**Hand-over after the customer visit: orbital X-ray scanner for pipeline girth welds**

The customer lays pre-insulated heating mains and wants every girth weld X-rayed from outside, with digital images on the spot instead of film. He would take most of the 20 scanners a year we plan.

**The pipe.** DN 300, 323.9 mm outside, 7.1 mm wall. The 420 mm insulation jacket and its end seals stop 480 mm short of the weld on each side. A 2.5 mm factory coating stops 200 mm short of the weld and must not be marked. Later lines run from 250 to 900 mm across. Whatever travels round the pipe should carry over; what stays fixed to it may change.

**The X-ray head is his own:** 300 kV, 29 kg, 773 mm long and 296 mm across its guard rings, 220 mm across the tank, with its port in the side. It keeps its cable to a control unit.

**What it must do**
- Cover the whole weld with at least 10° of overlap, one turn in 40 s or less.
- Hold the sensor within 30 mm of the pipe.
- Turn inside 850 mm of clear space, measured from the pipe's axis.
- Stay where it is when power fails.
- Weigh 56 kg on the pipe, head included. Two people do the lifting, no lift over 50 kg, and whatever travels goes on and off without tools.
- Run 3 h on batteries, outdoors, IP65, −20 to 50 °C.
- Stop motion and X-rays within 0.5 s of a pressed stop or a lost control link, to PL d of EN ISO 13849-1.

**Cost.** 35,000 euros a set at works, without head and sensor.

**Our means.** A small machine builder with sheet-metal work, welding, turning, grinding, milling and assembly. Regular suppliers do castings, plastic mouldings, printed parts, extrusions, forgings, rubber, heat treatment, coating and circuit boards.

**Design reasoning**

**What the head's weight asks of the drive**

The head is the load. Its axis lies 544 mm from the pipe's axis, parallel to it. The carriage under it comes to about 13.2 kg, centred near 310 mm. With both at the side of the pipe the torque is (29 × 0.544 + 13.2 × 0.31) × 9.81 = 195 N m. On a track of 223.5 mm radius that is 872 N along the track, or 436 N for each of two driven wheels.

**Two carriages, not a yoke**

One carriage on the sensor's side could carry the head on a yoke round half the pipe. With the head at the side, its 285 N would then act 0.77 m from the track. Across wheels 210 mm apart that makes a couple of 1,040 N. On a carriage of its own the head acts 0.32 m from the track and makes 435 N. The yoke also puts everything into one lift. So there are two carriages, half a turn apart, in step by radio: one for the head with its switch box, one for the sensor, control box and two batteries.

**Where the track stands**

The track is a band in two halves, 125 mm wide and 3 mm thick, of 301 spring steel. Its middle is 284 mm from the weld, so all its feet stand on the coating. Its outer radius is 225 mm, which leaves 51 mm between the wheels' undersides and the coating.

Twenty-four feet end in rubber buffers. Two M8 bolts draw the halves together until their lugs butt, which squeezes each buffer by 3 mm: 24 × 150 N/mm × 3 mm = 10,800 N. At a friction of 0.3 that holds 3,240 N, where the head's carriage asks 195 / 0.164 = 1,190 N. Each buffer screws 4 mm out or 3 mm in, for bare or thickly coated pipe.

The head's port lies 41 mm beyond the weld. The near and far sides of the weld then land 35 mm apart on the sensor, side by side instead of on top of each other.

**Gripping a smooth edge**

A toothed band would not slip, but its teeth would have to match across two joints and stay clear of grit. A smooth edge is cheaper, if it grips. Each wing of a carriage has a driven wheel on one edge and a clamping wheel on the other, pressed on with 2,180 N. At a friction of 0.15 a plain wheel would hold 327 N, which is too little. With the edges ground to a 40° wedge and the wheels grooved to match, the wedge multiplies the force by 1 / sin 20° = 2.9, and each driven wheel holds 955 N.

The wheels are one piece with their spindles, of 420 stainless steel, hardened and ground.

**Clamping by hand**

The clamping wheel sits 7 mm off centre in an eccentric. A sprung strut, pushed in by 8.5 mm, gives 165 + 30 × 8.5 = 420 N on the eccentric's crank. The 12.5 N m this makes becomes 12.5 / (0.007 × cos 35°) = 2,180 N at the wheel. The latch lever carries the strut past dead centre on to a pin, and a catch snaps over the same pin.

A plain screw clamp would lose force as the band wears. The spring follows. If it breaks, the strut meets a back-stop after 3 mm; the wheel has then moved 0.6 mm, and its lip still reaches under the band. One driven wheel must then hold all 872 N; its 955 N is too close to trust before a test.

**Turning the wheels**

A motor standing on the wheel's axis would run into the control box, so it lies along the pipe and drives through a worm. Each wheel gets 0.22 N m × 5.8 × 0.9 × 28 × 0.45 = 14.5 N m; the head's carriage needs 195 / (2 × 14) = 7 N m before rolling losses. At 30 rpm and a rolling diameter of 32 mm the carriage makes 50 mm/s, one turn in 28 s.

The worm's efficiency of 0.45 is under one half, so at rest the load should not drive it backwards. A power-off brake in the motor backs it up. The worm shaft's double-row bearing takes thrust both ways. The worm and its 28-tooth bronze wheel are a catalogue set, which suits 20 scanners a year.

**One carriage for many pipes**

The wings hinge between two side plates and are bolted in arc slots. They stand at 28° for this pipe and can be set from 36° to 12°. Pipes of 250 and 900 mm need about 32° and 14°, each with its own band.

**Holding the sensor**

Two slotted rails reach out from the carriage. The sensor slides 40 mm each way along them under knurled nuts, and 22 mm in height on four shoulder screws, held by four knurled locks. It works on its lower stop, 12 mm below the height drawn, with its window 10 mm from the pipe and the sensor's face 13 mm. Because it is flat, its ends stand further off. With the stop 2 mm higher they would miss the 30 mm: √(177² + 75²) − 162 = 30.2 mm. A 0.8 mm tungsten sheet behind it stops backscatter.

**Power, leads and stopping**

The sensor's carriage has two 7 Ah packs, the head's carriage one of 10.5 Ah, all 25.2 V. No lead runs between the carriages. Motor, encoder, battery and sensor leads end in M12 plugs, each kind keyed differently. The head's cable trails, so the controller limits each orbit to 190° either way and runs back to unwind it.

A safety radio in each box is separate from the link that keeps the carriages in step. Each opens its own box's drive relay and the drives' safe torque off; the one in the switch box also opens the generator's interlock loop.

**Making twenty a year**

Wings, housings and levers are milled or turned from 6061. The eccentric is 7075, because its wall is only 2 mm at the thinnest place. Boxes, battery cases, the heat sink's grille and the sensor's end blocks are printed in PA12. A mould for the control box alone, at perhaps 15,000 euros, would add 750 euros to each set in the first year. A welded aluminium box would weigh over twice as much at the same wall.

**Building and servicing**

Each wing is built and tested alone, then hung between the side plates. Boxes are closed after their electronics are tested. On site the band goes on first. A carriage is hooked over one edge by its driven wheels, lowered, and its two levers are shut. As the band wears, the strut's eye is screwed out until a groove on the rod is flush with the tube.

**Check against the brief**

The thicker wheels and trailing stops asked for below are not in the model that follows; they, the cost check and the customer's answer on the mass hold up its release.

- *Coverage:* met, 380°, so 20° of overlap where 10° is asked; one turn in 28 s of the 40 s.
- *Sensor distance:* met on the lower stop as drawn. The sensor's middle is 13 mm off and its ends √(175² + 75²) − 162 = 28 mm. The 1.6 mm left must cover the pipe's tolerance and the buffers' give; otherwise deeper seats for the height screws' heads must lower the stop. The window clears a 2 mm weld cap by only 8 mm, so the sensor is raised for mounting; both gaps are to be measured on a pipe.
- *Clear space:* met, within 850 mm. The whip antenna's tip sweeps √(725.5² + 166²) = 744 mm, the guard rings 692 mm.
- *Mass:* missed. Band 4.8, sensor's carriage 15.0, slide and sensor 2.4, head's carriage 13.2 and head 29 make 64 kg, 8 kg over. I see no cheap way to save that on our 35 kg, so the question to the customer is: will 64 kg do, with no lift over 42 kg?
- *Lifts:* met, 42 kg of the 50 for head and carriage.
- *No tools:* met for the carriages. The sensor's height locks are knurled, since socket screws would need a key at each mounting. The band's bolts do need one, but the band doesn't travel.
- *Holding without power:* worm and brake hold the wheels. The grip rests on the friction of 0.15, and the band's on 0.3, both to be tested wet and greasy.
- *Other pipes:* the wings' range covers them, but three limits are missed. At 900 mm a turn takes 2π × 511 / 50 = 64 s and the whip antenna's tip sweeps about 1,025 mm; at 250 mm the sensor's ends stand √(138² + 75²) − 125 = 32 mm off. That asks for faster motor heads, shorter band feet and the customer's word on clear space; the rest is to be tested.
- *Three hours:* to be tested, and likely missed in the cold. The smaller supply holds 265 Wh, 3.3 h at 80 W, but at −20 °C Li-ion cells give well under the 91% needed; a larger or heated pack must then go in.
- *IP65, temperature, coating, stopping time and PL d:* to be tested, PL d also to be calculated from the parts' failure data. Each buffer presses with 450 N on 314 mm², 1.4 MPa.
- *Cost:* not costed; the 35,000 euros are to be checked before release. The smooth band edge, catalogue worm sets and printed housings serve it.

Weak spots: the wedge prises the wheel's groove open once a turn, at an estimated 790 MPa where the steel should bear 940, still to be tested. A broken groove could drop the head, so a safe groove is still missed: the wheels must be thicker there; by how much is to be worked out. Below the groove there is room; above it the lower bearings and their housings must make way. The orbits have no hard stops, so a controller fault could tear the head's cable: trailing stops must be added. Uncovered, the control box's heat sink may reach about 71 °C on the hottest day. Bare metal that hot burns at a touch, so a printed grille covers it, with slots of 4 mm that keep fingertips out. The grille also slows the air, so the sink runs hotter under it; its temperature there is to be measured, since the image computer bears no more than 85 °C.

design.py (build123d, millimetres) builds the pieces and their assembly, and ends with product, the parts list, where each made piece names the folder of its shop programs. Its other words: bodies: what moves as one, the first standing still; joins: how the copies of a body hold; joints: a tree, each at 0 in the pose drawn; holds_by: the pair that keeps a setting, or hand, or load; stops: copies that meet at the end of a range; loops: pins that close a linkage; couples: gears, screws, belts and cables; springs: their two ends; cables: drawn only; order: each copy with the way it comes from, and how far; show: about six seconds of the product at work; stands: false if it is held, hung or bolted down; mounted: what a wall, door or bench holds; yearly: how many are made in a year; spec: the ratings, loads, sizes and flows of such a product; drives: what moves each axis; tools: tool points with their payload. Part 1 of 5:

FILE: design.py
"""Orbital X-ray scanner for pipeline girth welds: a band, a detector carriage and a source carriage."""

import math

from build123d import *


def polar(radius, degrees, centre=(0, 0)):
    return (centre[0] + radius * math.cos(math.radians(degrees)), centre[1] + radius * math.sin(math.radians(degrees)))


def bearing_to(start, end):
    return math.degrees(math.atan2(end[1] - start[1], end[0] - start[0]))


def corners(x, y):
    return [(-x, -y), (x, -y), (x, y), (-x, y)]


# Metric threads: pitch, tap drill, clearance hole; heads as (diameter, height)
PITCH = {3: 0.5, 4: 0.7, 5: 0.8, 6: 1.0, 8: 1.25}
CORE = {3: 2.5, 4: 3.3, 5: 4.2, 6: 5.0, 8: 6.8}
CLEAR = {3: 3.4, 4: 4.5, 5: 5.5, 6: 6.6, 8: 9.0}
CAP_HEAD = {3: (5.5, 3), 4: (7, 4), 5: (8.5, 5), 6: (10, 6), 8: (13, 8)}
BUTTON_HEAD = {3: (5.7, 1.65), 4: (7.6, 2.2), 5: (9.5, 2.75), 6: (10.5, 3.3)}
PAN_HEAD = {2.9: (5.5, 2.4), 3.5: (6.6, 2.9)}
SUNK_HEAD = 2.24  # times the thread, ISO 10642
LEAD_IN = 0.5
EDGE_BREAK = 0.2  # brushed on to sheet pieces that are too large to tumble
BEARING_GRIP, BEARING_SLIP, BEARING_EDGE = 0.01, 0.02, 0.3  # one ring is pressed, the other slides into retaining compound; the corner of a ring

# Pipe: DN 300, pre-insulated; x runs along it from the middle of the band
PIPE_D, PIPE_WALL, PIPE_Z = 323.9, 7.1, 692
PIPE_ENDS, BARE_ENDS, WELD_X = (-900, 1060), (-200, 775), 284
JACKET_D, SEAL_L, COATING_L, COATING_T = 420, 100, 285, 2.5
JACKET_BORE = PIPE_D + 0.2

# Band: two halves, angles from the middle of a half
BAND_R, BAND_W, BAND_T, BAND_GAP = 225, 125, 3, 1
BAND_TURN = 58
BAND_LAND, WEDGE = 0.8, 20  # both edges are ground to a wedge: the land at its tip and its half angle
BAND_BEVEL = (BAND_T - BAND_LAND) / 2 / math.tan(math.radians(WEDGE))
BAND_ARC = 180 - math.degrees(BAND_GAP / BAND_R)
WINDOW_W, WINDOW_L, WINDOW_R, WINDOW_AT = 70, 101, 4, 20.5
FOOT_X, FOOT_ROWS, LUG_ROW, SPARE_ROWS = 40, (10.5, 53), 86, (31.5, 42, 62)
# 24 buffers of 150 N/mm, squeezed 3, grip with 10,800 N: 3,200 N at a friction of 0.3, where the source carriage asks 1,200
# Each buffer screws 4 out or 3 in on its stud and is locked by a nut, for bare, undersize or thickly coated pipe
BUFFER_D, BUFFER_FREE, BUFFER_SQUEEZE, BUFFER_THREAD, BUFFER_STUD = 20, 20, 3, 6, 25
BUFFER_H = BUFFER_FREE - BUFFER_SQUEEZE
FOOT_D, FOOT_L, FOOT_THREAD, FOOT_JACK = 12, 34, 12.5, 16
FOOT_GAP, THIN_NUT = BAND_R - BAND_T - FOOT_L - BUFFER_H - COATING_T - PIPE_D / 2, (6, 10, 3.2)  # ISO 4035
LUG_L, LUG_W, LUG_BASE, LUG_BOSS, LUG_H, LUG_BOLT_Z, LUG_SPOT = 96, 18, 6, 38, 22, 13, 16
LUG_TILT, LUG_SEAT, LUG_NOSE = 90 - LUG_ROW, 8, 12
LUG_DOWEL, LUG_DOWEL_X, BAND_DOWEL, BAND_DOWEL_X = (5, 12), 13, (5, 10), 28

# Wing: x along the pipe, y toward the middle of the carriage, z the radius from the pipe's axis
WING_TILT, WING_Z, WING_T = 28, 257, 18
WING_TOP = WING_Z + WING_T
WING_X, WING_FRONT, WING_BACK, WING_NOSE, WING_NOSE_R = 105, -56, 84, -120, 41
WING_POCKET_DEPTH, WING_POCKET_R = 15, 7
WING_CORNER, WING_EYE = (23, 11), (-103, -38)
WING_POCKET = [(-44, -48, 7), (-5, -48, 6.5), (-5, -39, 2), (13, -39, 2), (13, -48, 6.5), (50, -48, 7), (50, -12, 7), (-44, -12, 7)]  # round the stop pin
WING_WINDOW = [(-44, 12), (42, 12), (42, 39), (79, 39), (79, 80), (-79, 80), (-79, 40), (-44, 40)]
PIVOT_Y, SLOT_Y, HINGE_THREAD = 74, 44, 17.5
SLOT_SWING = (8, 16)  # degrees toward smaller and larger pipes, 200 to 1,000 across
BEAM_SCREW_X, BEAM_THREAD = 60, 15

# V-grooved wheels on their spindles; the root is where the band's land lies, over a relief that leaves room for wear
# Both driven wheels of a carriage run on one edge of the band. With the levers open they are hooked on to it, and the lips of the pinch wheels pass
# the other edge; the wider rims land on the band, and the grooves draw the carriage to its height as the levers shut
WHEEL_ROOT, WHEEL_LIP, WHEEL_RIM, WHEEL_Z, RIM_Z, WHEEL_TOP = 28, 34, 46, 216, 225.2, 230
GROOVE_Z, SPINDLE_WAIST = BAND_R - BAND_T / 2, 14.8
# The band's wedge prises the groove open once a turn, so the relief has a full radius, and lip and rim thicken toward it
GROOVE_RELIEF, LIP_CHAMFER, RIM_EDGE = (1.5, 25), 3, 2  # the relief's width and its diameter at the floor
SPINDLE_BORE, DRIVE_HOLLOW, PINCH_HOLLOW = 10, 60, 38
RELIEF_MOUTH_D = WHEEL_ROOT + (GROOVE_RELIEF[0] - BAND_LAND) / math.tan(math.radians(WEDGE))
ROLLING_D = (WHEEL_ROOT + RELIEF_MOUTH_D) / 2 + BAND_BEVEL
WHEEL_X = (BAND_W + WHEEL_ROOT) / 2
BEARING_3002, BEARING_6201, BEARING_3901, BEARING_61810, NEEDLE_CUP = (15, 32, 13), (12, 32, 10), (12, 24, 10), (50, 65, 7), (8, 12, 10)
TUBE_Z, LOW_BEARING_Z, SHOULDER_D, RELIEF_D, END_PLAY = 230, 230.5, 20, 28, 0.05
TUBE_D, TUBE_NOSE_D, TUBE_TOP, TUBE_FLANGE_D, TUBE_FLANGE_T, TUBE_PCD = 42, 38, 292, 62, 6, 54
TUBE_SCREWS = [polar(TUBE_PCD / 2, a) for a in (60, 180, 300)]
HUB_SEAT_D, KEY, KEY_L, KEY_Z, KEYWAY_SHAFT, KEYWAY_HUB = 12, 4, 22, 293, 2.5, 1.8  # DIN 6885

# Worm gear: a catalogue set, a hardened and ground worm in a throated bronze wheel; 285 MPa on the flanks at the source carriage's 8.5 N m, 370 at 14.5
MODULE, TEETH, CENTRES, PRESSURE_ANGLE, BACKLASH, HELIX = 1.5, 28, 30, 20, 0.15, 4.8
GEAR_R = MODULE / math.cos(math.radians(HELIX)) * TEETH / 2
WORM_R, WORM_LEAD = CENTRES - GEAR_R, 2 * math.pi * GEAR_R / TEETH
WORM_Z, GEAR_W, GEAR_D, GEAR_HUB_D = 314, 12, 46.6, 20
GEAR_TOP = WORM_Z + GEAR_W / 2
WORM_X, WORM_STEPS, WORM_HUB_D, WORM_SLOT, WORM_SLOT_L = 40, (5, 15, 24, 49, 62), 15, 4, 8  # ends of head, bearing, hub, thread and shaft
WORM_PIN, WORM_PIN_AT, WORM_ROOM = (3, 14), 19.5, (22, 52)

# Gear housing, motor flange and motor
TOWER_D, CHAMBER_D, CHAMBER_Z, HOUSING_END, FLANGE_W, FLANGE_T = 57, 48, 294, 104, 48, 16
HOUSING_TOP = WORM_Z + FLANGE_W / 2
HOUSING_SCREWS, HOUSING_THREAD = [(52, CENTRES), (96, CENTRES)], 14
HOUSING_POCKET, HOUSING_POCKET_AT, HOUSING_BACK = (30, 15, 24), (74, 34), (56, 45)
HOUSING_STEP, HOUSING_STEP_AT = (64, 30, 9), (88, 45)
FLANGE_SCREWS, FLANGE_THREAD, FLANGE_R, SPIGOT_BORE = corners(19, 19), 10.5, 5, 17
GEAR_CAP_H, GEAR_CAP_SPIGOT, GEAR_CAP_WALL = 10, 11, 4
O_RING, O_GROOVE, O_RING_DROP, CAP_LOCK_DROP = (44, 2), (44.8, 2.7), 8, 3.5  # squeezed 20%
MOTOR_D, MOTOR_L, MOTOR_SUNK, MOTOR_PILOT, MOTOR_PCD, MOTOR_SHAFT = 42, 149, 6, (28, 2), 35, (8, 17)
MOTOR_X = WORM_X - FLANGE_T + MOTOR_SUNK
MOTOR_SCREWS = [polar(MOTOR_PCD / 2, a) for a in range(0, 360, 90)]
MOTOR_SEAMS, MOTOR_OUTLET, MOTOR_GLAND = (41, 97, 127), 114, 8
REST_SCREWS, REST_W, REST_H, REST_RING = [(-12, 2), (12, 2)], 36, 12, 12
REST_FRONT, NECK_SCREWS = -3, [(-4.5, 6), (4.5, 6)]

# Pinch eccentric, toggle lever and spring strut
# The strut's 420 N gives 12.5 N m on the eccentric and 2,180 N on the band's edges, 1,160 MPa on the flanks of the wedge
# At a friction of 0.15 a V-groove then grips with 955 N, where the source carriage asks 436 N of a wheel: one wing alone holds it
# The eccentric turns in ball bearings, so the wheel gives way at a joint or on grit, by 0.6 at most: the strut then stands on its back-stop
THROW, PINCH_ANGLE, ECCENTRIC_FLANGE, ECCENTRIC_PLAY = 7, 35, 54, 0.03
PINCH_TUBE_Z, PINCH_TUBE_D, PINCH_RELIEF_D, PINCH_FLANGE_D, PINCH_FLANGE_TRIM = 234.9, 71, 60, 88, 8
PINCH_TUBE_SCREWS = [polar(39.5, a) for a in (-90, 0, 90)]
ECCENTRIC_AT = polar(-THROW, 90 - PINCH_ANGLE, (-WHEEL_X, 0))
CRANK_R, CRANK_T, CRANK_HUB_D, CRANK_END_D, CRANK_BORE, CRANK_RELIEF = 36, 10, 54, 24, 22, 0.5
CRANK_DOWELS, CRANK_DOWEL, CRANK_DOWEL_SUNK = [polar(18.4, a) for a in (190, 350)], (4, 12), 7
CRANK_SCREWS, CRANK_THREAD = [polar(17, a) for a in (220, 270, 320)], 10
ECCENTRIC_HOLLOW, POST_HOLLOW = (8, 26), (16, 18)
PINCH_CAP_D, PINCH_CAP_H, PINCH_CAP_SUNK, PINCH_CAP_RECESS = 46, 11, 4.5, (20, 9)
CRANK_PIN = polar(-CRANK_R, 90 - PINCH_ANGLE, ECCENTRIC_AT)
LEVER_AT, LEVER_ARM, LEVER_ARM_ANGLE, LEVER_T, LEVER_HUB_R = (86, -41), 30, 172, 10, 10
LEVER_PIN = polar(LEVER_ARM, LEVER_ARM_ANGLE, LEVER_AT)
LEVER_EYE, LEVER_BACK, LEVER_FRONT, LEVER_GRIPS = (-148, -21), -11, -28, (-112, -92, -72)
LEVER_SWING = bearing_to(LEVER_AT, (WHEEL_X, 0)) + math.degrees(math.acos((TOWER_D / 2 + LEVER_HUB_R) / math.dist(LEVER_AT, (WHEEL_X, 0))))
POST_D, POST_H, PIN_D, PIN_L, PIN_PLAY, PIN_COLLAR = 24, 24, 10, 10.2, 0.06, (14, 2)
LEVER_Z = WING_TOP + POST_H + PIN_COLLAR[1]
STOP_PIN, STOP_PLAY, STOP_SUNK = (8, 45), 0.02, 14  # set in retaining compound
STOP_AT = (4, LEVER_AT[1] + LEVER_BACK + STOP_PIN[0] / 2)
STRUT_L, STRUT_D, STRUT_ROD_D, STRUT_TUBE, STRUT_EYE_D = math.dist(CRANK_PIN, LEVER_PIN), 18, 8, (40, 114), 18
STRUT_ROD_IN, STRUT_STOP, STRUT_MARK, STRUT_COLLAR = 40, 3, (7.4, 0.6), (17, 5)  # the rod in its tube; its way to the back-stop; groove; hexagon
# As the band wears, the eye is screwed out until the rod's groove is flush with the tube again: 5.2 for the 1 that the wheels' reliefs allow
# 21 of thread are engaged when new and 16 at the end; 12 at least while the rod covers the witness hole
STRUT_THREAD, STRUT_EYE_THREAD, STRUT_WITNESS = (STRUT_L - 37, STRUT_L - 9), (STRUT_L - 30, STRUT_L - 8), (2, 12)

# Safety catch under each lever: it snaps over the stop pin, and its tail is pressed to let go. Sizes from its own pivot
CATCH_AT, CATCH_T, CATCH_SWING = (STOP_AT[0] - LEVER_AT[0], -21), 9.8, 22
CATCH_SCREW, CATCH_HEAD, CATCH_THREAD = (6, 10), (10, 4.5), (5, 9.5)  # ISO 7379
CATCH_HOOK, CATCH_TAIL = LEVER_BACK + STOP_PIN[0] - CATCH_AT[1] + 0.3, (-8.4, -3.4)
CATCH_BOSS, CATCH_BOSS_H = ((-19, -8), (4, LEVER_BACK - CATCH_AT[1])), 9.5
CATCH_SPRING, CATCH_SPRING_X, CATCH_SEATS = (0.5, 5), -14.5, (2, 3)  # wire, outside; seats in the tail and the boss

# Carriage frame: y across the pipe, z the radius
FRAME_Z, DECK_DROP, DECK_T, DECK_W, CHEEK_T, CHEEK_EAR_R = 343, 3, 10, 140, 8, 17
DECK_SCREW_Y, DECK_THREAD, DECK_WINDOWS = 58, 13.5, [(-22, 126, 110), (73, 44, 62)]  # middle, length, width
CHEEK_WINDOW = [(14, -93), (48, -93), (48, -56), (63, -56), (63, -18), (32, -18), (32, -37), (14, -37)]
HANDLE_SCREWS = [(-22, 318), (22, 318)]
HANDLE_D, HANDLE_BEND, HANDLE_Y, HANDLE_Z, HANDLE_OUT, HANDLE_RETURN = 14, 16, 58, 309, 109, 46
HOOK_AT, HOOK_OUT, HOOK_DROP, HANDLE_PLATE = (-60, 315), 52, 42, (148, 34, 6, 312)
HANDLE_WINDOWS, HANDLE_WINDOW_H = [(0, 28), (-39, 18)], 22  # middle, length

# Arm and detector
RAIL_L, RAIL_H, RAIL_T, RAIL_Z, RAIL_GAP, RAIL_ROWS, RAIL_SLOT = 263, 40, 8, 266, 40, 10, 5.1
RAIL_X = WING_X + CHEEK_T
ROOT_L, ROOT_SCREW_X, ROOT_THREAD, SPACER_X, SPACER_D = 26, 13, 10, 253, 14
DETECTOR_X, DETECTOR_Z, SLIDE, LIFT, DROP = 265, 184, 40, 10, 12  # it scans on its lower stop, 12 below the height drawn
SLIDE_L, SLIDE_H, SLIDE_T, SLIDE_PINS, SLIDE_PIN = 155, 44, 6, 47.5, (5, 12)
ARM_X, ARM_W, ARM_T, ARM_FOOT, ARM_H, ARM_SCREWS = 66.5, 18, 12, 10.5, 38, (19, 31)
ROD_Y, ROD, ROD_HEAD, ROD_THREAD = 100, (8, 40), (13, 5.5), 11  # ISO 7379
TRAY_L, TRAY_W, TRAY_H, TRAY_FLOOR, TRAY_ROOM = 110, 240, 29, 3, (102, 216)
TRAY_BAY = (62, 232)  # between the cover's screws
WINDOW_OPEN, WINDOW_PANE = (92, 40), (100, 52, 1)
COVER_T, COVER_H, COVER_W, COVER_ROOM, COVER_SCREWS = 5, 20, 192, (102, 184, 17.5), corners(40, 114)
SENSOR, SENSOR_SCREWS = (96, 150, 18), corners(38, 65)
SHIELD = (96, 178, 0.8)  # tungsten behind the sensor; it stops 99% of the backscatter at 100 keV
SKID_W, SKID_L, SKID_H, SKID_SCREW, SKID_LOCK_Z, DUCT = 23, 244, 48, (114, 10), 39, (27, 30)
ARM_Z = DETECTOR_Z + SKID_H + LIFT
DETECTOR_SOCKET, DRAIN_D, DRAIN_Y = (-45, 39), 4, 84
GASKET_T, GASKET_SEAT, GROOVE_W, THIN_GASKET_T, SHIM = 3, 2, 3.5, 1.5, (3.1, 6, 1)  # closed-cell foam, squeezed a third against hard stops

# Pack on the detector carriage: z from the underside of the control box
PACK_X, BOX_L, BOX_W, BOX_H, BOX_CHAMFER, WALL, LID_T = -16, 196, 368, 60, (14, 27), 2.5, 4
BOX_RIM, BOX_GROOVE, LID_RIB, LID_RIB_Y, LID_SPOT = 13, 8.5, (166, 3, 6), (121, 168), (10, 1)
BOX_SIDE_SCREWS, BOX_END_SCREWS = [(x, y) for x in (-93.5, 93.5) for y in range(-120, 121, 60)], corners(64, 179.5)
BOX_SCREWS = BOX_SIDE_SCREWS + BOX_END_SCREWS
PACK_SCREWS, BOX_RIB = corners(65, 60), (12, 8.5)
BATTERY, BATTERY_Y, BATTERY_CORNER, BATTERY_NOTCH = (305, 139, 44), 155, 7, (9, 22)
BATTERY_Z = BOX_H + LID_T + BATTERY[1] / 2
BATTERY_LOCK, BATTERY_LEAD_Y, BATTERY_PORT_Z, BATTERY_GRIP = (15, 50.5), 56, 10, (-125, 20, 84, 4)
BATTERY_SCREWS, BATTERY_SEAL, BATTERY_OPEN = [*corners(45, 64.5), *corners(135, 64.5), *corners(147.5, 25)], (283, 122), (274, 113)
GRIP_PAD, GRIP_BOSS_D, GRIP_RIB, GRIP_RIB_X, GRIP_RIBS, GRIP_RIB_PITCH = (26, 114, 1.2), 10, (8, 2, 0.8), -106, 12, 7
CELLS, FLAT_CELLS = (205, 68, 38), (262, 68, 20)  # 21 and 14 cells of 18650
CELL_PAD, CELL_PAD_SEAT = (185, 44, 5), 3.5
HOLSTER_W, HOLSTER_HEM, HOLSTER_FOOT, HOLSTER_SCREWS = 119, 25, 18, (40, 121)
STRAP_X, STRAP_W, STRAP_T, STRAP_Z, STRAP_TOP = 81, 28, 4, 24, 204
BLOCK_W, BLOCK_T, BLOCK_DROP, BLOCK_H, BLOCK_L = 36, 8, 48, 17, 51
BLOCK_FRONT_SCREWS, BLOCK_TOP_SCREWS = [(0, 194), (-7, 180), (7, 180), (0, 167)], (152, 180)
SHOE_SCREWS, BAR, BAR_Y = (33, 53), 12, 166
BAR_L, BAR_Z, ANTENNA_X, STRAP_ANTENNA = 2 * STRAP_X + BLOCK_W, STRAP_TOP + STRAP_T + BLOCK_H / 2, (-55, 11), (0, -50)
PANEL_Z, BUTTON_X, LAMP_X, SMA_X = 46, 6, (-18, 25, 45), 5
STOP_D, STOP_NUT, STOP_DEPTH, JACK_DEPTH, VENT_D = 16, (19, 3), 18, 6, 8  # M16 x 1 panel thread
SOCKET_D, SMA_D, SOCKET_WALL, SOCKET_PLAY = 12, 6, 4, 0.3  # M12 x 1 and M6 x 0.75 panel threads
SOCKET_NUT, SMA_NUT, LAMP_NUT = (15, 3), (8, 2), (10, 2)  # across flats, height
CHASSIS, CHASSIS_SCREWS, CHASSIS_Y, CHASSIS_Z = (224, 102, 2), corners(100, 46), -28, 9
MODULE_FLANGE, DRIVE, DRIVES_AT, DRIVE_SCREWS = 2.5, (55, 80, 22), [(-83, 0), (-26, 10)], [(-22, -36), (22, 36)]
RESISTOR, RESISTOR_AT, RESISTOR_SCREWS = (54, 20, 12), (-26, -40.5), [(-23, 0), (23, 0)]
BOARD, BOARD_CORNER, BOARD_X, BOARD_HOLES, STANDOFF_H = (100, 80, 1.6), 3, 58, corners(45, 35), 8
BOARD_PLUGS = dict(battery=(-32, 30), second_battery=(-16, 30), first_drive=(-32, -30), second_drive=(-16, -30),
                   power=(-4, 33), stop=(9.6, 33), panel=(27, 33), bus=(6, -33), service=(26, -33), radio=(34, 12), dump=(-42.5, -26.8), interlock=(45, -14))
RADIO, RADIO_Y, RADIO_SCREWS = (110, 28, 24), 122, [(-50, 6.5), (50, 6.5)]

# Heat sink on a collar of the lid, between the batteries, with the computer and its converter under it
# Without the grille their 13 W leave through 0.08 m2 at 21 K over the air outside, 71 C on the hottest day; under it the sink is hotter, to be measured; the other 6 W warm the air in the box by 8 K
SINK, SINK_Y, SINK_COLLAR, SINK_OPEN, SINK_SEAL = (138, 120, 3), 25, 18, (114, 96), (123, 105)
FINS, FIN_PITCH, FIN_T, FIN_H, SINK_BOSS_H, SINK_THREAD = 12, 10, 1.5, 22, 11, 6.5
SINK_SCREWS = [(x, y) for x in (-65, 0, 65) for y in (-56, 0, 56) if x or y]
SINK_SIDE_SCREWS, GRILLE_SCREWS = [p for p in SINK_SCREWS if 0 in p], [p for p in SINK_SCREWS if 0 not in p]  # those at the corners hold the grille too
GRILLE_GAP, GRILLE_FOOT, GRILLE_SKIRT, GRILLE_SLOT, GRILLE_PITCH = 2, 4, 2, (34, 4), (37, 6.5)
COMPUTER, COMPUTER_Y, CONVERTER, CONVERTER_Y, MODULE_SCREWS = (110, 60, 22), 17, (110, 30, 16), -32, [(-50, 0), (50, 0)]

# Source carriage: cradle, tube head (x as on the band) and switch box
SOURCE_R, TANK_D, LINER_T, LINER_SQUEEZE = 544, 220, 4, 0.7
SADDLE_X, SADDLE_T, SADDLE_SCREW_Y, SADDLE_THREAD = (-96, 68), 15, 42, 16
CRADLE_R, CRADLE_RIM, EAR_Y, EAR_T, EAR_SCREW_Y = TANK_D / 2 + LINER_T - LINER_SQUEEZE, 10, 146, 20, 135
HEAD_X = dict(rear=-258, tank=-150, collar=160, head=234, cap=390, front=433)
REAR_D, COLLAR_D, HEAD_D, CAP_D, SHELL_T = 208, 200, 192, 204, 4
VENTS, VENT_PITCH, HEAD_SLOTS, HEAD_SLOT_X = (-227, -170), 3.5, [44.5 - 10.5 * k for k in range(7)], (258, 348)
PORT_X, PORT_D, LEAD_D, COUPLING_L = 325, 84, 12, 48
COLLAR_SPIGOT, COLLAR_SCREWS = (208, 26), (30, 150, 270)
RING_X, RING_R, RING_D, RING_DENT = (-296, 449), 134, 28, (40, 152, 30)
RING_POSTS, RING_POST_R, RING_POST_D, RING_POST_L = (35, 145, 270), 118, 22, 42
CASE, CASE_AT, CASE_TILT, NECK_X, NECK_H, NECK_DEPTH = (262, 140, 125), (-14, -347, -293), 35, (-46, 96), 42, 14
CASE_RIM, CASE_LEDGE, PANEL_T, PANEL_STOP_D = 6, 18, 2, 6.4
PANEL_SCREWS = [*corners(119, 58), (0, -58), *[(x, CASE[1] / 2 + NECK_H - 12) for x in (NECK_X[0] + 12, NECK_X[1] - 12)]]
ROCKERS, ROCKER, ROCKER_HOLE = [(-79, 32), (-79, -25), (78, -25)], (50, 35), (38, 26)
CHARGER_AT, CHARGER_HOLE, METER_AT, METER, PANEL_LAMPS, LAMP_D = (77, 30), 22, (-2, 33), (30, 20), [(-40, -23), (39, -23)], 8
METER_HOLE, METER_LIFT = (24, 14), 1  # its gasket is squeezed to this
CASE_SOCKETS, CASE_SOCKET_Z, CASE_CHASSIS_Z, CASE_RADIO = (-46, -16, 14, 44, 74), -42, -81, (0, -52, -115)
SIDE_X, SIDE_T, SIDE_SCREWS, BEAM_W, NECK_PLATE_T = 139, 3, [(45, -20), (-45, -42)], 24, 2
# The sides reach the beam by a neck behind the open lever, which swings through between beam and box
SIDE_NECK = [(130, -36, 20), (164, -19, 4), (157, 8, 6), (178, 18, 6), (203, -31, 6), (134, -76, 20), (60, -56, 40)]
BEAM_POCKETS, BEAM_END_SCREWS, BEAM_EAR = [(-108, -48), (45, 145)], (6, 38), (12, 44)
PANE, PANE_OPEN, PANE_AT = (118, 30, 1.5), (98, 22), (sum(NECK_X) / 2, 81.5)
PATCH, PATCH_X = (36, 18, 1), 28
GUARD_T, GUARD_LIP, GUARD_DEPTH, GUARD_SCREWS = 2, 10, 87, [(-55, -20), (55, -20)]
STAY_W, STAY_X, STAY_DEPTH = 28, (-88, 76), 180
STAY_FOOT, STAY_SCREW_Y = (20, 60), 52  # the stays end on the box's floor, so the box tilts with its wing
GUARD_DIAMONDS, GUARD_SLOTS, GUARD_ROW = (-113, -70, 58, 103), (-22, 7), -50


# ---------------------------------------------------------------- features and frames

UP, DOWN = (Align.CENTER, Align.CENTER, Align.MIN), (Align.CENTER, Align.CENTER, Align.MAX)
CUT = Mode.SUBTRACT
X, Y, Z = Vector(1, 0, 0), Vector(0, 1, 0), Vector(0, 0, 1)


def on(origin, normal, x_dir=None):
    """A place on a face: z points out of it."""
    return Location(Plane(origin=origin, x_dir=x_dir, z_dir=normal))


def level(points, z):
    return [Pos(x, y, z) for x, y in points]


def under(points, z):
    return [on((x, y, z), -Z) for x, y in points]


def drilled(d, depth):
    Cylinder(d / 2, depth, align=DOWN, mode=CUT)


def pointed(d, depth):
    """A blind hole that ends in the drill's point."""
    add(lathed([(0, 0), (d / 2, 0), (d / 2, -depth), (0, -depth - d / 2 / math.tan(math.radians(59)))]), mode=CUT)


def tapped(m, depth):
    drilled(m, depth)
    drilled(CORE[m], depth + 3 * PITCH[m])


def countersunk(m, depth):
    drilled(CLEAR[m], depth)
    Cone(m / 2, SUNK_HEAD * m / 2, (SUNK_HEAD - 1) * m / 2, align=DOWN, mode=CUT)


def bored(d, depth):
    """A seat with its lead-in."""
    drilled(d, depth)
    Cone(d / 2, d / 2 + LEAD_IN, LEAD_IN, align=DOWN, mode=CUT)


def block(x, y, z, mode=Mode.ADD):
    """A box between pairs of coordinates."""
    with Locations((sum(x) / 2, sum(y) / 2, sum(z) / 2)):
        Box(abs(x[1] - x[0]), abs(y[1] - y[0]), abs(z[1] - z[0]), mode=mode)


def outline(points, plane=Plane.XY):
    """A sketch through corners (x, y) or (x, y, radius)."""
    with BuildSketch(plane) as sketch:
        Polygon(*[p[:2] for p in points], align=None)
        for p in points:
            if len(p) > 2:
                fillet(sketch.vertices().sort_by_distance((*p[:2], 0))[0], p[2])
    return sketch.sketch


def pad(length, width, radius, z=0, centre=(0, 0)):
    with BuildSketch(Plane.XY.offset(z)) as sketch:
        with Locations(centre):
            RectangleRounded(length, width, radius)
    return sketch.sketch


def turned(profile, mode=Mode.ADD):
    """Revolves (radius, z) corners about Z."""
    revolve(outline(profile, Plane.XZ), Axis.Z, mode=mode)


def steps(*lands, bore=0, edge=LEAD_IN):
    """The (radius, z) corners of a turned piece from lands (diameter, from, to), with broken ends."""
    points = [p for d, low, high in lands for p in ((d / 2, low), (d / 2, high))]
    (r0, z0), (r1, z1) = points[0], points[-1]
    return [(bore / 2, z0), (r0 - edge, z0), (r0, z0 + edge), *points[1:-1], (r1, z1 - edge), (r1 - edge, z1), (bore / 2, z1)]


def lathed(profile):
    with BuildPart() as piece:
        turned(profile)
    return piece.part


def cut_edges(sheet, thickness):
    """The edges where a sheet's two sides meet its cut faces."""
    def is_square(edge):
        first, second = [face.normal_at(edge @ 0.5) for face in sheet.faces() if edge in face.edges()]
        return first.dot(second) < 0.5

    return [edge for edge in sheet.edges() if not math.isclose(edge.length, thickness, abs_tol=0.01) and is_square(edge)]


def mirrored(place):
    """The place beyond the plane YZ, for what is symmetric about its own XZ."""
    plane = Plane(place)
    return on(*[Vector(-v.X, v.Y, v.Z) for v in (plane.origin, plane.z_dir, plane.x_dir)])


def wing_to_carriage(y, z):
    return polar(math.hypot(y, z), bearing_to((0, 0), (y, z)) + WING_TILT)


HALF_TURN = Rot(0, 0, 180)
PIPE = Pos(0, 0, PIPE_Z)
BAND_HALVES = [PIPE * Rot(BAND_TURN + turn, 0, 0) for turn in (0, 180)]
CARRIAGES = [PIPE, PIPE * Rot(180, 0, 0)]
UPPER = CARRIAGES[0]
WINGS = [carriage * turn * Rot(WING_TILT, 0, 0) for carriage in CARRIAGES for turn in (Pos(), HALF_TURN)]
HANDS = (1, -1, -1, 1)  # the rear wing of a carriage is the mirror image of the front one, so both driven wheels stand on one edge
PACK = UPPER * Pos(PACK_X, 0, FRAME_Z)
DETECTOR = UPPER * Pos(DETECTOR_X, 0, DETECTOR_Z)
TUBE_HEAD = PIPE * Pos(0, 0, -SOURCE_R)
SWITCH_BOX = PIPE * Pos(CASE_AT) * Rot(CASE_TILT, 0, 0)
BEAM = WINGS[3] * Pos(0, WING_FRONT, WING_Z + WING_T / 2) * Rot(90, 0, 0)
BEAM_ENDS = (-CASE_AT[0] - SIDE_X, -CASE_AT[0] + SIDE_X)

# ---------------------------------------------------------------- band

FOOT_PROFILE = steps((FOOT_D, 0, FOOT_L))
LUG_BOLT = Pos(0, 0, LUG_BOLT_Z) * Rot(LUG_TILT - 90, 0, 0)
LUG_FACE = LUG_BOLT * on((0, 0, -(BAND_R + LUG_BOLT_Z) * math.sin(math.radians(LUG_TILT))), -Z, X)  # the plane of the band's joint
LUG_PINS = [LUG_FACE * Pos(side * LUG_DOWEL_X, 0, 0) for side in (-1, 1)]
BAND_DOWEL_HOLES = [Rot(side * LUG_ROW, 0, 0) * Pos(side * BAND_DOWEL_X, 0, BAND_R) for side in (-1, 1)]


def band_holes(rows, radius=BAND_R):
    return [Rot(side * row, 0, 0) * Pos(x, 0, radius) for row in rows for side in (-1, 1) for x in (-FOOT_X, FOOT_X)]


def diamond(width, length, radius, plane=Plane.XY):
    return outline([(width / 2, 0, radius), (0, length / 2, radius), (-width / 2, 0, radius), (0, -length / 2, radius)], plane)


def make_band_half():
    middle = BAND_R - BAND_T / 2
    spread = math.tan(WINDOW_L / 2 / middle) / (WINDOW_L / 2 / middle)
    edge = [(BAND_W / 2 - BAND_BEVEL, -BAND_T / 2), (BAND_W / 2, -BAND_LAND / 2), (BAND_W / 2, BAND_LAND / 2), (BAND_W / 2 - BAND_BEVEL, BAND_T / 2)]
    arc = BAND_ARC - 2 * math.degrees(EDGE_BREAK / middle)
    with BuildPart() as band:
        with BuildSketch(Plane.XZ.rotated((-arc / 2, 0, 0))):
            with Locations((0, middle)):
                Polygon(*edge, *[(-x, -y) for x, y in edge], align=None)
        revolve(axis=Axis.X, revolution_arc=arc)
        for end in band.faces().sort_by(Axis.Z)[:2]:  # broken all round, which also leads the wheels over the joint
            extrude(end, EDGE_BREAK, taper=45)
        for side in (-1, 1):
            facing = Plane.XY.rotated((side * WINDOW_AT, 0, 0))
            loft([diamond(WINDOW_W, WINDOW_L * spread * r / middle, WINDOW_R, facing.offset(r)) for r in (middle - 12, middle + 4)], mode=CUT)
        with Locations(*band_holes((*FOOT_ROWS, LUG_ROW, *SPARE_ROWS), BAND_R + 1)):
            drilled(CLEAR[5], BAND_T + 2)
        with Locations(*BAND_DOWEL_HOLES):
            drilled(BAND_DOWEL[0] + 0.1, BAND_T + 1)
        chamfer([rim for skin in band.faces().sort_by(SortBy.AREA)[-2:] for opening in skin.inner_wires() for rim in opening.edges()], EDGE_BREAK)
    return band.part


def make_band_foot():
    with BuildPart() as foot:
        turned(FOOT_PROFILE)
        with Locations((0, 0, FOOT_L)):
            tapped(5, FOOT_THREAD)
        with Locations(on((0, 0, 0), -Z)):
            tapped(6, FOOT_JACK)
        with Locations((0, 0, FOOT_JACK + 3 * PITCH[6])):  # the drill's point joins the two holes
            Cone(CORE[6] / 2, 0, CORE[6] / 2 / math.tan(math.radians(70)), align=UP, mode=CUT)
    return foot.part


def lug_plan(length):
    return pad(length, LUG_W + LUG_NOSE, 3, centre=(0, -LUG_NOSE / 2))


def make_draw_lug():
    """Two lugs butt on the joint's plane; dowels from lug to lug and from lug to band line up the band's edges."""
    with BuildPart() as lug:
        extrude(lug_plan(LUG_L), LUG_BASE)
        extrude(lug_plan(LUG_BOSS), LUG_H)
        with Locations(LUG_FACE):
            Box(2 * LUG_L, 3 * LUG_H, LUG_NOSE, align=UP, mode=CUT)
        for pin, play, spare in zip(LUG_PINS, (0, 0.1), (0, 1)):
            with Locations(pin):
                drilled(LUG_DOWEL[0] + play, LUG_DOWEL[1] / 2 + spare)
        with Locations((-FOOT_X, 0, LUG_BASE), (FOOT_X, 0, LUG_BASE)):
            drilled(CLEAR[5], LUG_BASE)
        with Locations((BAND_DOWEL_X, 0, LUG_BASE)):
            drilled(BAND_DOWEL[0], LUG_BASE)
        with Locations(LUG_BOLT * Pos(0, 0, LUG_SEAT + 3)):  # square to the joint, not to the band
            drilled(LUG_SPOT, 3)
            drilled(CLEAR[8], LUG_W + LUG_NOSE)
    return lug.part


# ---------------------------------------------------------------- wing: drive

GEAR_AT, ECCENTRIC_BORE = (WHEEL_X, 0), BEARING_61810[1] - 2 * BEARING_GRIP
HINGE_HOLES = [on((side * WING_X, y, WING_T / 2), side * X) for side in (-1, 1) for y in (PIVOT_Y, SLOT_Y)]
BEAM_HOLES = [on((side * BEAM_SCREW_X, WING_FRONT, WING_T / 2), -Y) for side in (-1, 1)]
WING_TUBE_SCREWS = [(WHEEL_X + x, y) for x, y in TUBE_SCREWS]
WING_PINCH_SCREWS = [(ECCENTRIC_AT[0] + x, ECCENTRIC_AT[1] + y) for x, y in PINCH_TUBE_SCREWS]


def make_wing_plate():
    with BuildPart() as wing:
        extrude(outline([(WING_X, WING_FRONT, 3), (WING_X, WING_BACK, 3), (-WING_X, WING_BACK, 3), (-WING_X, WING_CORNER[0], 7),
                         (WING_NOSE, WING_CORNER[1], 20), (WING_NOSE, WING_FRONT, WING_NOSE_R)]), WING_T)
        extrude(outline(WING_POCKET), WING_POCKET_DEPTH, mode=CUT)
        extrude(outline([(*p, WING_POCKET_R) for p in WING_WINDOW]), WING_T, mode=CUT)
        with Locations(*under([GEAR_AT], 0)):
            bored(TUBE_D, WING_T)
        with Locations(*under([ECCENTRIC_AT], 0), (*ECCENTRIC_AT, WING_T)):
            bored(ECCENTRIC_BORE, WING_T)
        with Locations(*under([*WING_TUBE_SCREWS, *WING_PINCH_SCREWS, *REST_SCREWS, WING_EYE], 0)):
            drilled(4, WING_T)
        with Locations(*under(HOUSING_SCREWS, 0)):
            drilled(CLEAR[5], WING_T)
        with Locations(*under([LEVER_AT], 0)):
            drilled(6, WING_T)
        with Locations(*under([STOP_AT], 0)):
            drilled(STOP_PIN[0], WING_T)
        with Locations(*HINGE_HOLES):
            tapped(8, HINGE_THREAD)
        with Locations(*BEAM_HOLES):
            tapped(6, BEAM_THREAD)
    return wing.part


def mirror_image(piece):
    with BuildPart() as image:
        mirror(piece, Plane.YZ)
    return image.part


def make_rear_wing_plate():
    return mirror_image(make_wing_plate())


def bearing_bores(height):
    """Seats for a 6201 above and a 3002 below with a relief between them, as (radius, z) corners from the top down."""
    seat, low = (BEARING_6201[1] + BEARING_SLIP) / 2, LOW_BEARING_Z - TUBE_Z + BEARING_3002[2]
    high = height - BEARING_6201[2] - 2 * END_PLAY
    return [(seat + LEAD_IN, height), (seat, height - LEAD_IN), (seat, high), (RELIEF_D / 2, high), (RELIEF_D / 2, low),
            (seat, low), (seat, LEAD_IN), (seat + LEAD_IN, 0)]


TUBE_H, TUBE_SEAT = TUBE_TOP - TUBE_Z, WING_Z - TUBE_Z
TUBE_PROFILE = steps((TUBE_NOSE_D, 0, TUBE_SEAT - TUBE_FLANGE_T), (TUBE_FLANGE_D, TUBE_SEAT - TUBE_FLANGE_T, TUBE_SEAT),
                     (TUBE_D - 0.04, TUBE_SEAT, TUBE_H))[1:-1] + bearing_bores(TUBE_H)


def make_wheel_housing():
    with BuildPart() as housing:
        turned(TUBE_PROFILE)
        with Locations(*level(TUBE_SCREWS, TUBE_SEAT)):
            drilled(CLEAR[4], TUBE_FLANGE_T)
    return housing.part


def flank(radius, side):
    """A point on the lower (-1) or upper (1) flank of the groove."""
    return radius, GROOVE_Z - WHEEL_Z + side * (BAND_LAND / 2 + (radius - WHEEL_ROOT / 2) * math.tan(math.radians(WEDGE)))


MOUTH_R = WHEEL_ROOT / 2 + (RIM_Z - GROOVE_Z - BAND_LAND / 2) / math.tan(math.radians(WEDGE))
LOW_FLANK, HIGH_FLANK = [flank(WHEEL_LIP / 2, -1), flank(WHEEL_ROOT / 2, -1)], [flank(WHEEL_ROOT / 2, 1), flank(MOUTH_R, 1)]
GROOVE_PROFILE = [*LOW_FLANK, *HIGH_FLANK]


def spindle_profile(top, *seats):
    """The grooved wheel, the seats of its two bearings up to top, and what follows; heights are radii from the pipe's axis."""
    low_seat, high_seat = LOW_BEARING_Z + BEARING_3002[2], top - BEARING_6201[2]
    lands = [(WHEEL_LIP, WHEEL_Z, GROOVE_Z), (WHEEL_RIM, RIM_Z, RIM_Z + RIM_EDGE), (SHOULDER_D, WHEEL_TOP, LOW_BEARING_Z),
             (JOURNALS[0], LOW_BEARING_Z, low_seat), (SPINDLE_WAIST, low_seat, high_seat), (JOURNALS[1], high_seat, top - 0.2), *seats]
    profile = steps(*[(d, low - WHEEL_Z, high - WHEEL_Z) for d, low, high in lands])
    return [(0, 0), (WHEEL_LIP / 2 - LIP_CHAMFER, 0), (WHEEL_LIP / 2, LIP_CHAMFER), *GROOVE_PROFILE, *profile[4:]]


def relief_section():
    width, floor = GROOVE_RELIEF
    with BuildSketch(Plane.XZ) as section:
        with Locations(((floor + WHEEL_LIP) / 4, GROOVE_Z - WHEEL_Z)):
            SlotOverall((WHEEL_LIP - floor) / 2, width)
    return section.sketch


JOURNALS = [bearing[0] + BEARING_GRIP for bearing in (BEARING_3002, BEARING_6201)]
GEAR_SEAT, PINCH_TOP, SPINDLE_THREAD = TUBE_TOP - END_PLAY, WING_TOP - END_PLAY, 12
DRIVE_SPINDLE_PROFILE = spindle_profile(GEAR_SEAT, (HUB_SEAT_D - 0.03, GEAR_SEAT - 0.2, GEAR_TOP - 0.2))
PINCH_SPINDLE_PROFILE = spindle_profile(PINCH_TOP)
DRIVE_SPINDLE_L, PINCH_SPINDLE_L = DRIVE_SPINDLE_PROFILE[-1][1], PINCH_SPINDLE_PROFILE[-1][1]
KEY_SEAT = on((HUB_SEAT_D / 2 - KEYWAY_SHAFT, 0, KEY_Z + KEY_L / 2 - WHEEL_Z), X, Z)


def make_drive_wheel_spindle():
    with BuildPart() as spindle:
        turned(DRIVE_SPINDLE_PROFILE)
        revolve(relief_section(), Axis.Z, mode=CUT)
        with Locations(on((0, 0, 0), -Z)):
            drilled(SPINDLE_BORE, DRIVE_HOLLOW)
        with BuildSketch(Plane(KEY_SEAT)):
            SlotOverall(KEY_L, KEY)
        extrude(amount=KEY, mode=CUT)
        with Locations((0, 0, DRIVE_SPINDLE_L)):
            tapped(5, SPINDLE_THREAD - 3)
    return spindle.part


def make_pinch_wheel_spindle():
    with BuildPart() as spindle:
        turned(PINCH_SPINDLE_PROFILE)
        revolve(relief_section(), Axis.Z, mode=CUT)
        with Locations(on((0, 0, 0), -Z)):
            drilled(SPINDLE_BORE, PINCH_HOLLOW)
        with Locations((0, 0, PINCH_SPINDLE_L)):
            tapped(6, SPINDLE_THREAD)
    return spindle.part


WORM_SHAFT_PROFILE = steps((WORM_HUB_D, 0, WORM_STEPS[0]), (BEARING_3901[0] + BEARING_GRIP, WORM_STEPS[0], WORM_STEPS[1] - 0.2),
                           (NEEDLE_CUP[0] - 0.01, WORM_STEPS[1] - 0.2, WORM_STEPS[4]))
WORM_PIN_HOLE = on((0, NEEDLE_CUP[0] / 2, WORM_PIN_AT), Y)


def make_worm_shaft():
    """The double-row bearing between its head and the worm takes the thrust both ways; its end runs in a needle cup."""
    with BuildPart() as shaft:
        turned(WORM_SHAFT_PROFILE)
        Box(2 * WORM_HUB_D, WORM_SLOT + 0.1, WORM_SLOT_L, align=UP, mode=CUT)  # takes the tongue of the motor's shaft
        with Locations(WORM_PIN_HOLE):
            drilled(WORM_PIN[0], NEEDLE_CUP[0])
    return shaft.part


HOUSING_H = HOUSING_TOP - WING_TOP
HOUSING_FACE = on((WORM_X - WHEEL_X, CENTRES, WORM_Z - WING_TOP), -X, Y)
HOUSING_HOLES = [(x - WHEEL_X, y) for x, y in HOUSING_SCREWS]
CAP_LOCK = on((TOWER_D / 2, 0, HOUSING_H - CAP_LOCK_DROP), X)
WORM_BORES = [(BEARING_3901[1] + BEARING_SLIP, WORM_STEPS[1]), WORM_ROOM, (NEEDLE_CUP[1], HOUSING_END - WORM_X)]


def housing_step(z=0, hand=1):
    return pad(*HOUSING_STEP[:2], 7, z, (hand * (HOUSING_STEP_AT[0] - WHEEL_X), HOUSING_STEP_AT[1]))


def make_gear_housing():
    face, step, end = [x - WHEEL_X for x in (WORM_X, HOUSING_BACK[0], HOUSING_END)]
    front, back = CENTRES - FLANGE_W / 2, CENTRES + FLANGE_W / 2
    with BuildPart() as housing:
        with BuildSketch() as plan:
            Circle(TOWER_D / 2)
            add(outline([(face, front), (end, front), (end, HOUSING_BACK[1], 4), (step, HOUSING_BACK[1], 6.5), (step, back, 2), (face, back)]))
            fillet(plan.vertices().filter_by(lambda v: abs(math.hypot(v.X, v.Y) - TOWER_D / 2) < 0.01 and v.Y > 1), 7)
        extrude(amount=HOUSING_H)
        extrude(pad(*HOUSING_POCKET[:2], 7, centre=(HOUSING_POCKET_AT[0] - WHEEL_X, HOUSING_POCKET_AT[1])), HOUSING_POCKET[2], mode=CUT)
        extrude(housing_step(HOUSING_H), -HOUSING_STEP[2], mode=CUT)
        with Locations(on((0, 0, 0), -Z)):
            bored(TUBE_D, HOUSING_H)
        with Locations((0, 0, HOUSING_H)):
            bored(CHAMBER_D, HOUSING_TOP - CHAMBER_Z)
        with Locations(*under(HOUSING_HOLES, 0)):
            tapped(5, HOUSING_THREAD)
        with Locations(CAP_LOCK):
            drilled(3, TOWER_D / 2)
        with Locations(HOUSING_FACE):
            bored(*WORM_BORES[0])
            for d, depth in WORM_BORES[1:]:
                drilled(d, depth)
            with Locations(*FLANGE_SCREWS):
                tapped(4, FLANGE_THREAD)
    return housing.part


def make_rear_gear_housing():
    return mirror_image(make_gear_housing())


CAP_SPIGOT_D, CAP_GROOVE = CHAMBER_D - 0.06, [side * O_GROOVE[1] / 2 - O_RING_DROP for side in (-1, 1)]
GEAR_CAP_PROFILE = [(0, GEAR_CAP_H - 2), (CHAMBER_D / 2 - GEAR_CAP_WALL, GEAR_CAP_H - 2), (CHAMBER_D / 2 - GEAR_CAP_WALL, -GEAR_CAP_SPIGOT),
                    *steps((CAP_SPIGOT_D, -GEAR_CAP_SPIGOT, CAP_GROOVE[0]), (O_GROOVE[0], *CAP_GROOVE), (CAP_SPIGOT_D, CAP_GROOVE[1], 0),
                           (TOWER_D, 0, GEAR_CAP_H), edge=0.8)[1:]]


def make_gear_cap():
    return lathed(GEAR_CAP_PROFILE)


SPIGOT_D, SPIGOT_L = BEARING_3901[1] - 0.04, WORM_STEPS[0] - 2 * END_PLAY


def make_motor_flange():
    with BuildPart() as flange:
        extrude(pad(FLANGE_W, FLANGE_W, FLANGE_R), FLANGE_T)
        turned(steps((SPIGOT_D, FLANGE_T - 1, FLANGE_T + SPIGOT_L)))
        with Locations(on((0, 0, 0), -Z)):
            drilled(MOTOR_D + 0.4, MOTOR_SUNK)
            drilled(MOTOR_PILOT[0], MOTOR_SUNK + MOTOR_PILOT[1] + 0.5)
            drilled(SPIGOT_BORE, FLANGE_T + SPIGOT_L)
        with Locations(*level(FLANGE_SCREWS, FLANGE_T)):
            drilled(CLEAR[4], FLANGE_T)
        with Locations(*level(MOTOR_SCREWS, FLANGE_T)):
            countersunk(4, FLANGE_T)
    return flange.part


REST_FACE = on((0, REST_FRONT, 0), -Y, X)


def make_motor_rest():
    with BuildPart() as rest:
        block((-REST_W / 2, REST_W / 2), (REST_FRONT, 7), (0, REST_H))
        block((-REST_RING / 2, REST_RING / 2), (REST_FRONT, CENTRES + 14), (0, REST_H))
        block((-REST_RING / 2, REST_RING / 2), (CENTRES - 14, CENTRES + 14), (0, 22))
        with Locations(on((0, CENTRES, WORM_Z - WING_TOP), X)):
            Cylinder(MOTOR_D / 2 + 2.2, REST_RING)
            Cylinder(MOTOR_D / 2 + 0.3, REST_RING, mode=CUT)
        with Locations(*level(REST_SCREWS, REST_H)):
            drilled(CLEAR[4], REST_H)
        with Locations(*[REST_FACE * Pos(p) for p in NECK_SCREWS]):
            drilled(2.2, 9)
    return rest.part


# ---------------------------------------------------------------- wing: pinch and latch

ECCENTRIC_H = WING_TOP - TUBE_Z
ECCENTRIC_PROFILE = steps((ECCENTRIC_FLANGE, 0, PINCH_TUBE_Z - END_PLAY - TUBE_Z), (BEARING_61810[0] - ECCENTRIC_PLAY, PINCH_TUBE_Z - END_PLAY - TUBE_Z, ECCENTRIC_H), edge=0.4)
PINCH_SEAT, PINCH_TUBE_H = WING_Z - PINCH_TUBE_Z, WING_TOP - 2 * END_PLAY - BEARING_61810[2] - PINCH_TUBE_Z

PINCH_TUBE_PROFILE = [*steps((PINCH_TUBE_D, 0, PINCH_SEAT - TUBE_FLANGE_T), (PINCH_FLANGE_D, PINCH_SEAT - TUBE_FLANGE_T, PINCH_SEAT),
                             (ECCENTRIC_BORE - 0.04, PINCH_SEAT, PINCH_TUBE_H))[1:-1], (PINCH_RELIEF_D / 2, PINCH_TUBE_H), (PINCH_RELIEF_D / 2, BEARING_61810[2]),
                      (ECCENTRIC_BORE / 2, BEARING_61810[2]), (ECCENTRIC_BORE / 2, LEAD_IN), (ECCENTRIC_BORE / 2 + LEAD_IN, 0)]


def make_pinch_housing():
    """Holds the eccentric's lower bearing; the upper one sits in the wing, on its pilot."""
    with BuildPart() as housing:
        turned(PINCH_TUBE_PROFILE)
        with Locations((PINCH_FLANGE_TRIM, 0)):  # keeps the flange within the wing
            Cylinder(PINCH_FLANGE_D / 2, PINCH_TUBE_H, align=UP, mode=Mode.INTERSECT)
        with Locations(*level(PINCH_TUBE_SCREWS, PINCH_SEAT)):
            drilled(CLEAR[4], TUBE_FLANGE_T)
    return housing.part


PILOT_R, PILOT_DEPTH = CRANK_DOWEL[0] / 2 - 0.1, CRANK_DOWEL_SUNK + 0.5  # the drill ahead of the reamer


def make_eccentric():
    bores = bearing_bores(ECCENTRIC_H)
    with BuildPart() as eccentric:
        turned(ECCENTRIC_PROFILE)
        with Locations((0, THROW)):
            add(lathed([(0, ECCENTRIC_H), *bores, (0, 0)]), mode=CUT)
        with Locations(*level(CRANK_SCREWS, ECCENTRIC_H)):
            tapped(4, CRANK_THREAD)
        with Locations(*under(CRANK_SCREWS, 0)):
            pointed(*ECCENTRIC_HOLLOW)
        with Locations(*level(CRANK_DOWELS, ECCENTRIC_H)):
            drilled(CRANK_DOWEL[0], CRANK_DOWEL_SUNK)
            pointed(2 * PILOT_R, PILOT_DEPTH)
    return eccentric.part


def make_crank():
    with BuildPart() as crank:
        with BuildSketch() as plan:
            Circle(CRANK_HUB_D / 2)
            with Locations((0, -CRANK_R / 2)):
                SlotCenterToCenter(CRANK_R, CRANK_END_D, rotation=90)
            fillet(plan.vertices().filter_by(lambda v: -CRANK_HUB_D / 2 < v.Y < -1), 10)
        extrude(amount=CRANK_T)
        add(ring(CRANK_HUB_D, 4 * CRANK_R, CRANK_RELIEF), mode=CUT)  # the arm clears the bearing's outer ring
        with Locations((0, THROW, CRANK_T)):
            drilled(CRANK_BORE, CRANK_T)
        with Locations(*level(CRANK_SCREWS, CRANK_T)):
            drilled(CLEAR[4], CRANK_T)
        with Locations(*level(CRANK_DOWELS, CRANK_T)):
            drilled(CRANK_DOWEL[0] + 0.2, CRANK_T)
        with Locations((0, -CRANK_R, CRANK_T)):
            drilled(6, CRANK_T)
    return crank.part


PINCH_CAP_PROFILE = steps((PINCH_CAP_D, 0, PINCH_CAP_H), edge=0.8)


def make_pinch_cap():
    with BuildPart() as cap:
        turned(PINCH_CAP_PROFILE)
        with Locations((0, 0, PINCH_CAP_H)):
            drilled(*PINCH_CAP_RECESS)
        with Locations(*level(CRANK_SCREWS, PINCH_CAP_H)):
            drilled(CLEAR[4], PINCH_CAP_H)
            drilled(8, PINCH_CAP_SUNK)
    return cap.part


LEVER_STRUT_HOLE = polar(LEVER_ARM, LEVER_ARM_ANGLE)
CATCH = Pos(*CATCH_AT, -(CATCH_SCREW[1] + CATCH_T) / 2)
TAIL_SEAT, BOSS_SEAT = [on((CATCH_SPRING_X, y, CATCH_T / 2), way) for y, way in ((CATCH_TAIL[1], Y), (CATCH_BOSS[1][0], -Y))]
CATCH_SEAT_D, CATCH_SPRING_L = CATCH_SPRING[1] + 0.3, CATCH_BOSS[1][0] - CATCH_TAIL[1] + sum(CATCH_SEATS)


def make_latch_lever():
    r, (x, y) = LEVER_HUB_R, LEVER_STRUT_HOLE
    with BuildPart() as lever:
        with BuildSketch() as plan:
            add(outline([(r, LEVER_FRONT, 8), (r, r, r - 1), (x - 10, y + 9.7, 9), (x - 10, LEVER_BACK, 6), (-114, LEVER_BACK, 30),
                         (LEVER_EYE[0], LEVER_EYE[1] + 3), (LEVER_EYE[0], LEVER_EYE[1] - 3), (-126, LEVER_FRONT, 20)]))
            with Locations(LEVER_EYE):
                Circle(9)
            fillet(plan.vertices().filter_by(lambda v: 0 < v.X - LEVER_EYE[0] < 8.9), 7)
            with Locations(*[(grip, LEVER_FRONT - 10) for grip in LEVER_GRIPS]):
                Circle(12.5, mode=CUT)
        extrude(amount=LEVER_T)
        with Locations((0, 0, LEVER_T)):
            bored(PIN_D, LEVER_T)
        with Locations((x, y, LEVER_T)):
            drilled(6, LEVER_T)
            drilled(*PIN_COLLAR)
        with Locations((*LEVER_EYE, LEVER_T)):
            drilled(6, LEVER_T)
        with Locations(CATCH_AT):  # the boss seats the catch's spring and stops the catch both ways
            block(*CATCH_BOSS, (-CATCH_BOSS_H, 0))
        with Locations((*CATCH_AT, LEVER_T)):
            drilled(CATCH_THREAD[0], LEVER_T)
        with Locations(CATCH * BOSS_SEAT):
            drilled(CATCH_SEAT_D, CATCH_SEATS[1])
    return lever.part


def make_rear_latch_lever():
    return mirror_image(make_latch_lever())


def make_latch_catch():
    """The pin pulls on the hook in line with the pivot, so a load can't open it; the ramp swings it aside as the lever shuts."""
    tip, throat, back, lobe, tail = -2, 5, 11, CATCH_BOSS[0][1], -34
    with BuildPart() as catch:
        extrude(outline([(tail, CATCH_TAIL[0], 2), (back, CATCH_TAIL[0], 8), (back, CATCH_HOOK + 10.2, 2), (throat, CATCH_HOOK + 10.2), (tip, CATCH_HOOK + 1), (tip, CATCH_HOOK),
                         (throat, CATCH_HOOK, 3.2), (throat, CATCH_HOOK - 10, 3.2), (lobe, CATCH_HOOK - 10, 1), (lobe, CATCH_TAIL[1], 3.2), (tail, CATCH_TAIL[1], 2)]), CATCH_T)
        with Locations((0, 0, CATCH_T)):
            drilled(CATCH_SCREW[0], CATCH_T)
        with Locations(TAIL_SEAT):
            drilled(CATCH_SEAT_D, CATCH_SEATS[0])
    return catch.part


POST_PROFILE = steps((POST_D, 0, POST_H), bore=6.4, edge=0.3)
BUSH_PROFILE = steps((PIN_COLLAR[0] - PIN_PLAY, 0, PIN_COLLAR[1]), (PIN_D - PIN_PLAY, PIN_COLLAR[1], PIN_COLLAR[1] + PIN_L), bore=6.4, edge=0.3)


def make_pivot_post():
    with BuildPart() as post:
        turned(POST_PROFILE)
        with Locations(on((0, 0, 0), -Z)):
            drilled(*POST_HOLLOW)
    return post.part


def make_pivot_bush():
    return lathed(BUSH_PROFILE)


# ---------------------------------------------------------------- carriage frame and handle

CHEEK_PIVOT, CHEEK_SLOT = [wing_to_carriage(y, WING_Z + WING_T / 2) for y in (PIVOT_Y, SLOT_Y)]
CHEEK_PIVOTS = [(side * CHEEK_PIVOT[0], CHEEK_PIVOT[1] - FRAME_Z) for side in (-1, 1)]
CHEEK_DECK_HOLES = [(side * DECK_SCREW_Y, -DECK_DROP - DECK_T / 2) for side in (-1, 1)]
CHEEK_ROOT_HOLES = [(0, RAIL_Z + side * RAIL_ROWS - FRAME_Z) for side in (-1, 1)]
CHEEK_HANDLE_HOLES = [(y, z - FRAME_Z) for y, z in HANDLE_SCREWS]


def make_cheek():
    ear, low = -CHEEK_SLOT[0] + CHEEK_EAR_R, CHEEK_SLOT[1] - FRAME_Z - CHEEK_EAR_R
    side = [(ear, low, 15), (ear, low + 32, 12), (DECK_W / 2 + 4, -50, 20), (DECK_W / 2 + 4, -0.4, 4)]
    with BuildPart() as cheek:
        extrude(outline(side + [(-x, *rest) for x, *rest in side[::-1]]), CHEEK_T)
        with BuildSketch():
            for pivot, way in zip(CHEEK_PIVOTS, (-1, 1)):
                along = bearing_to(pivot, (way * CHEEK_SLOT[0], CHEEK_SLOT[1] - FRAME_Z))
                SlotArc(CenterArc(pivot, PIVOT_Y - SLOT_Y, along - SLOT_SWING[way > 0], sum(SLOT_SWING), mode=Mode.PRIVATE), CLEAR[8])
            for way in (-1, 1):
                add(outline([(way * x, y, 7) for x, y in CHEEK_WINDOW[::way]]))
        extrude(amount=CHEEK_T, mode=CUT)
        for holes, d in ((CHEEK_PIVOTS, 8.2), (CHEEK_DECK_HOLES + CHEEK_ROOT_HOLES, CLEAR[6]), (CHEEK_HANDLE_HOLES, 6)):
            with Locations(*level(holes, CHEEK_T)):
                drilled(d, CHEEK_T)
    return cheek.part


DECK_EDGE_HOLES = [on((side * WING_X, y, DECK_T / 2), side * X) for side in (-1, 1) for y in (-DECK_SCREW_Y, DECK_SCREW_Y)]
DECK_PACK_HOLES = [(PACK_X + x, y) for x, y in PACK_SCREWS]
DECK_SADDLE_HOLES = [(x, y) for x in SADDLE_X for y in (-SADDLE_SCREW_Y, SADDLE_SCREW_Y)]
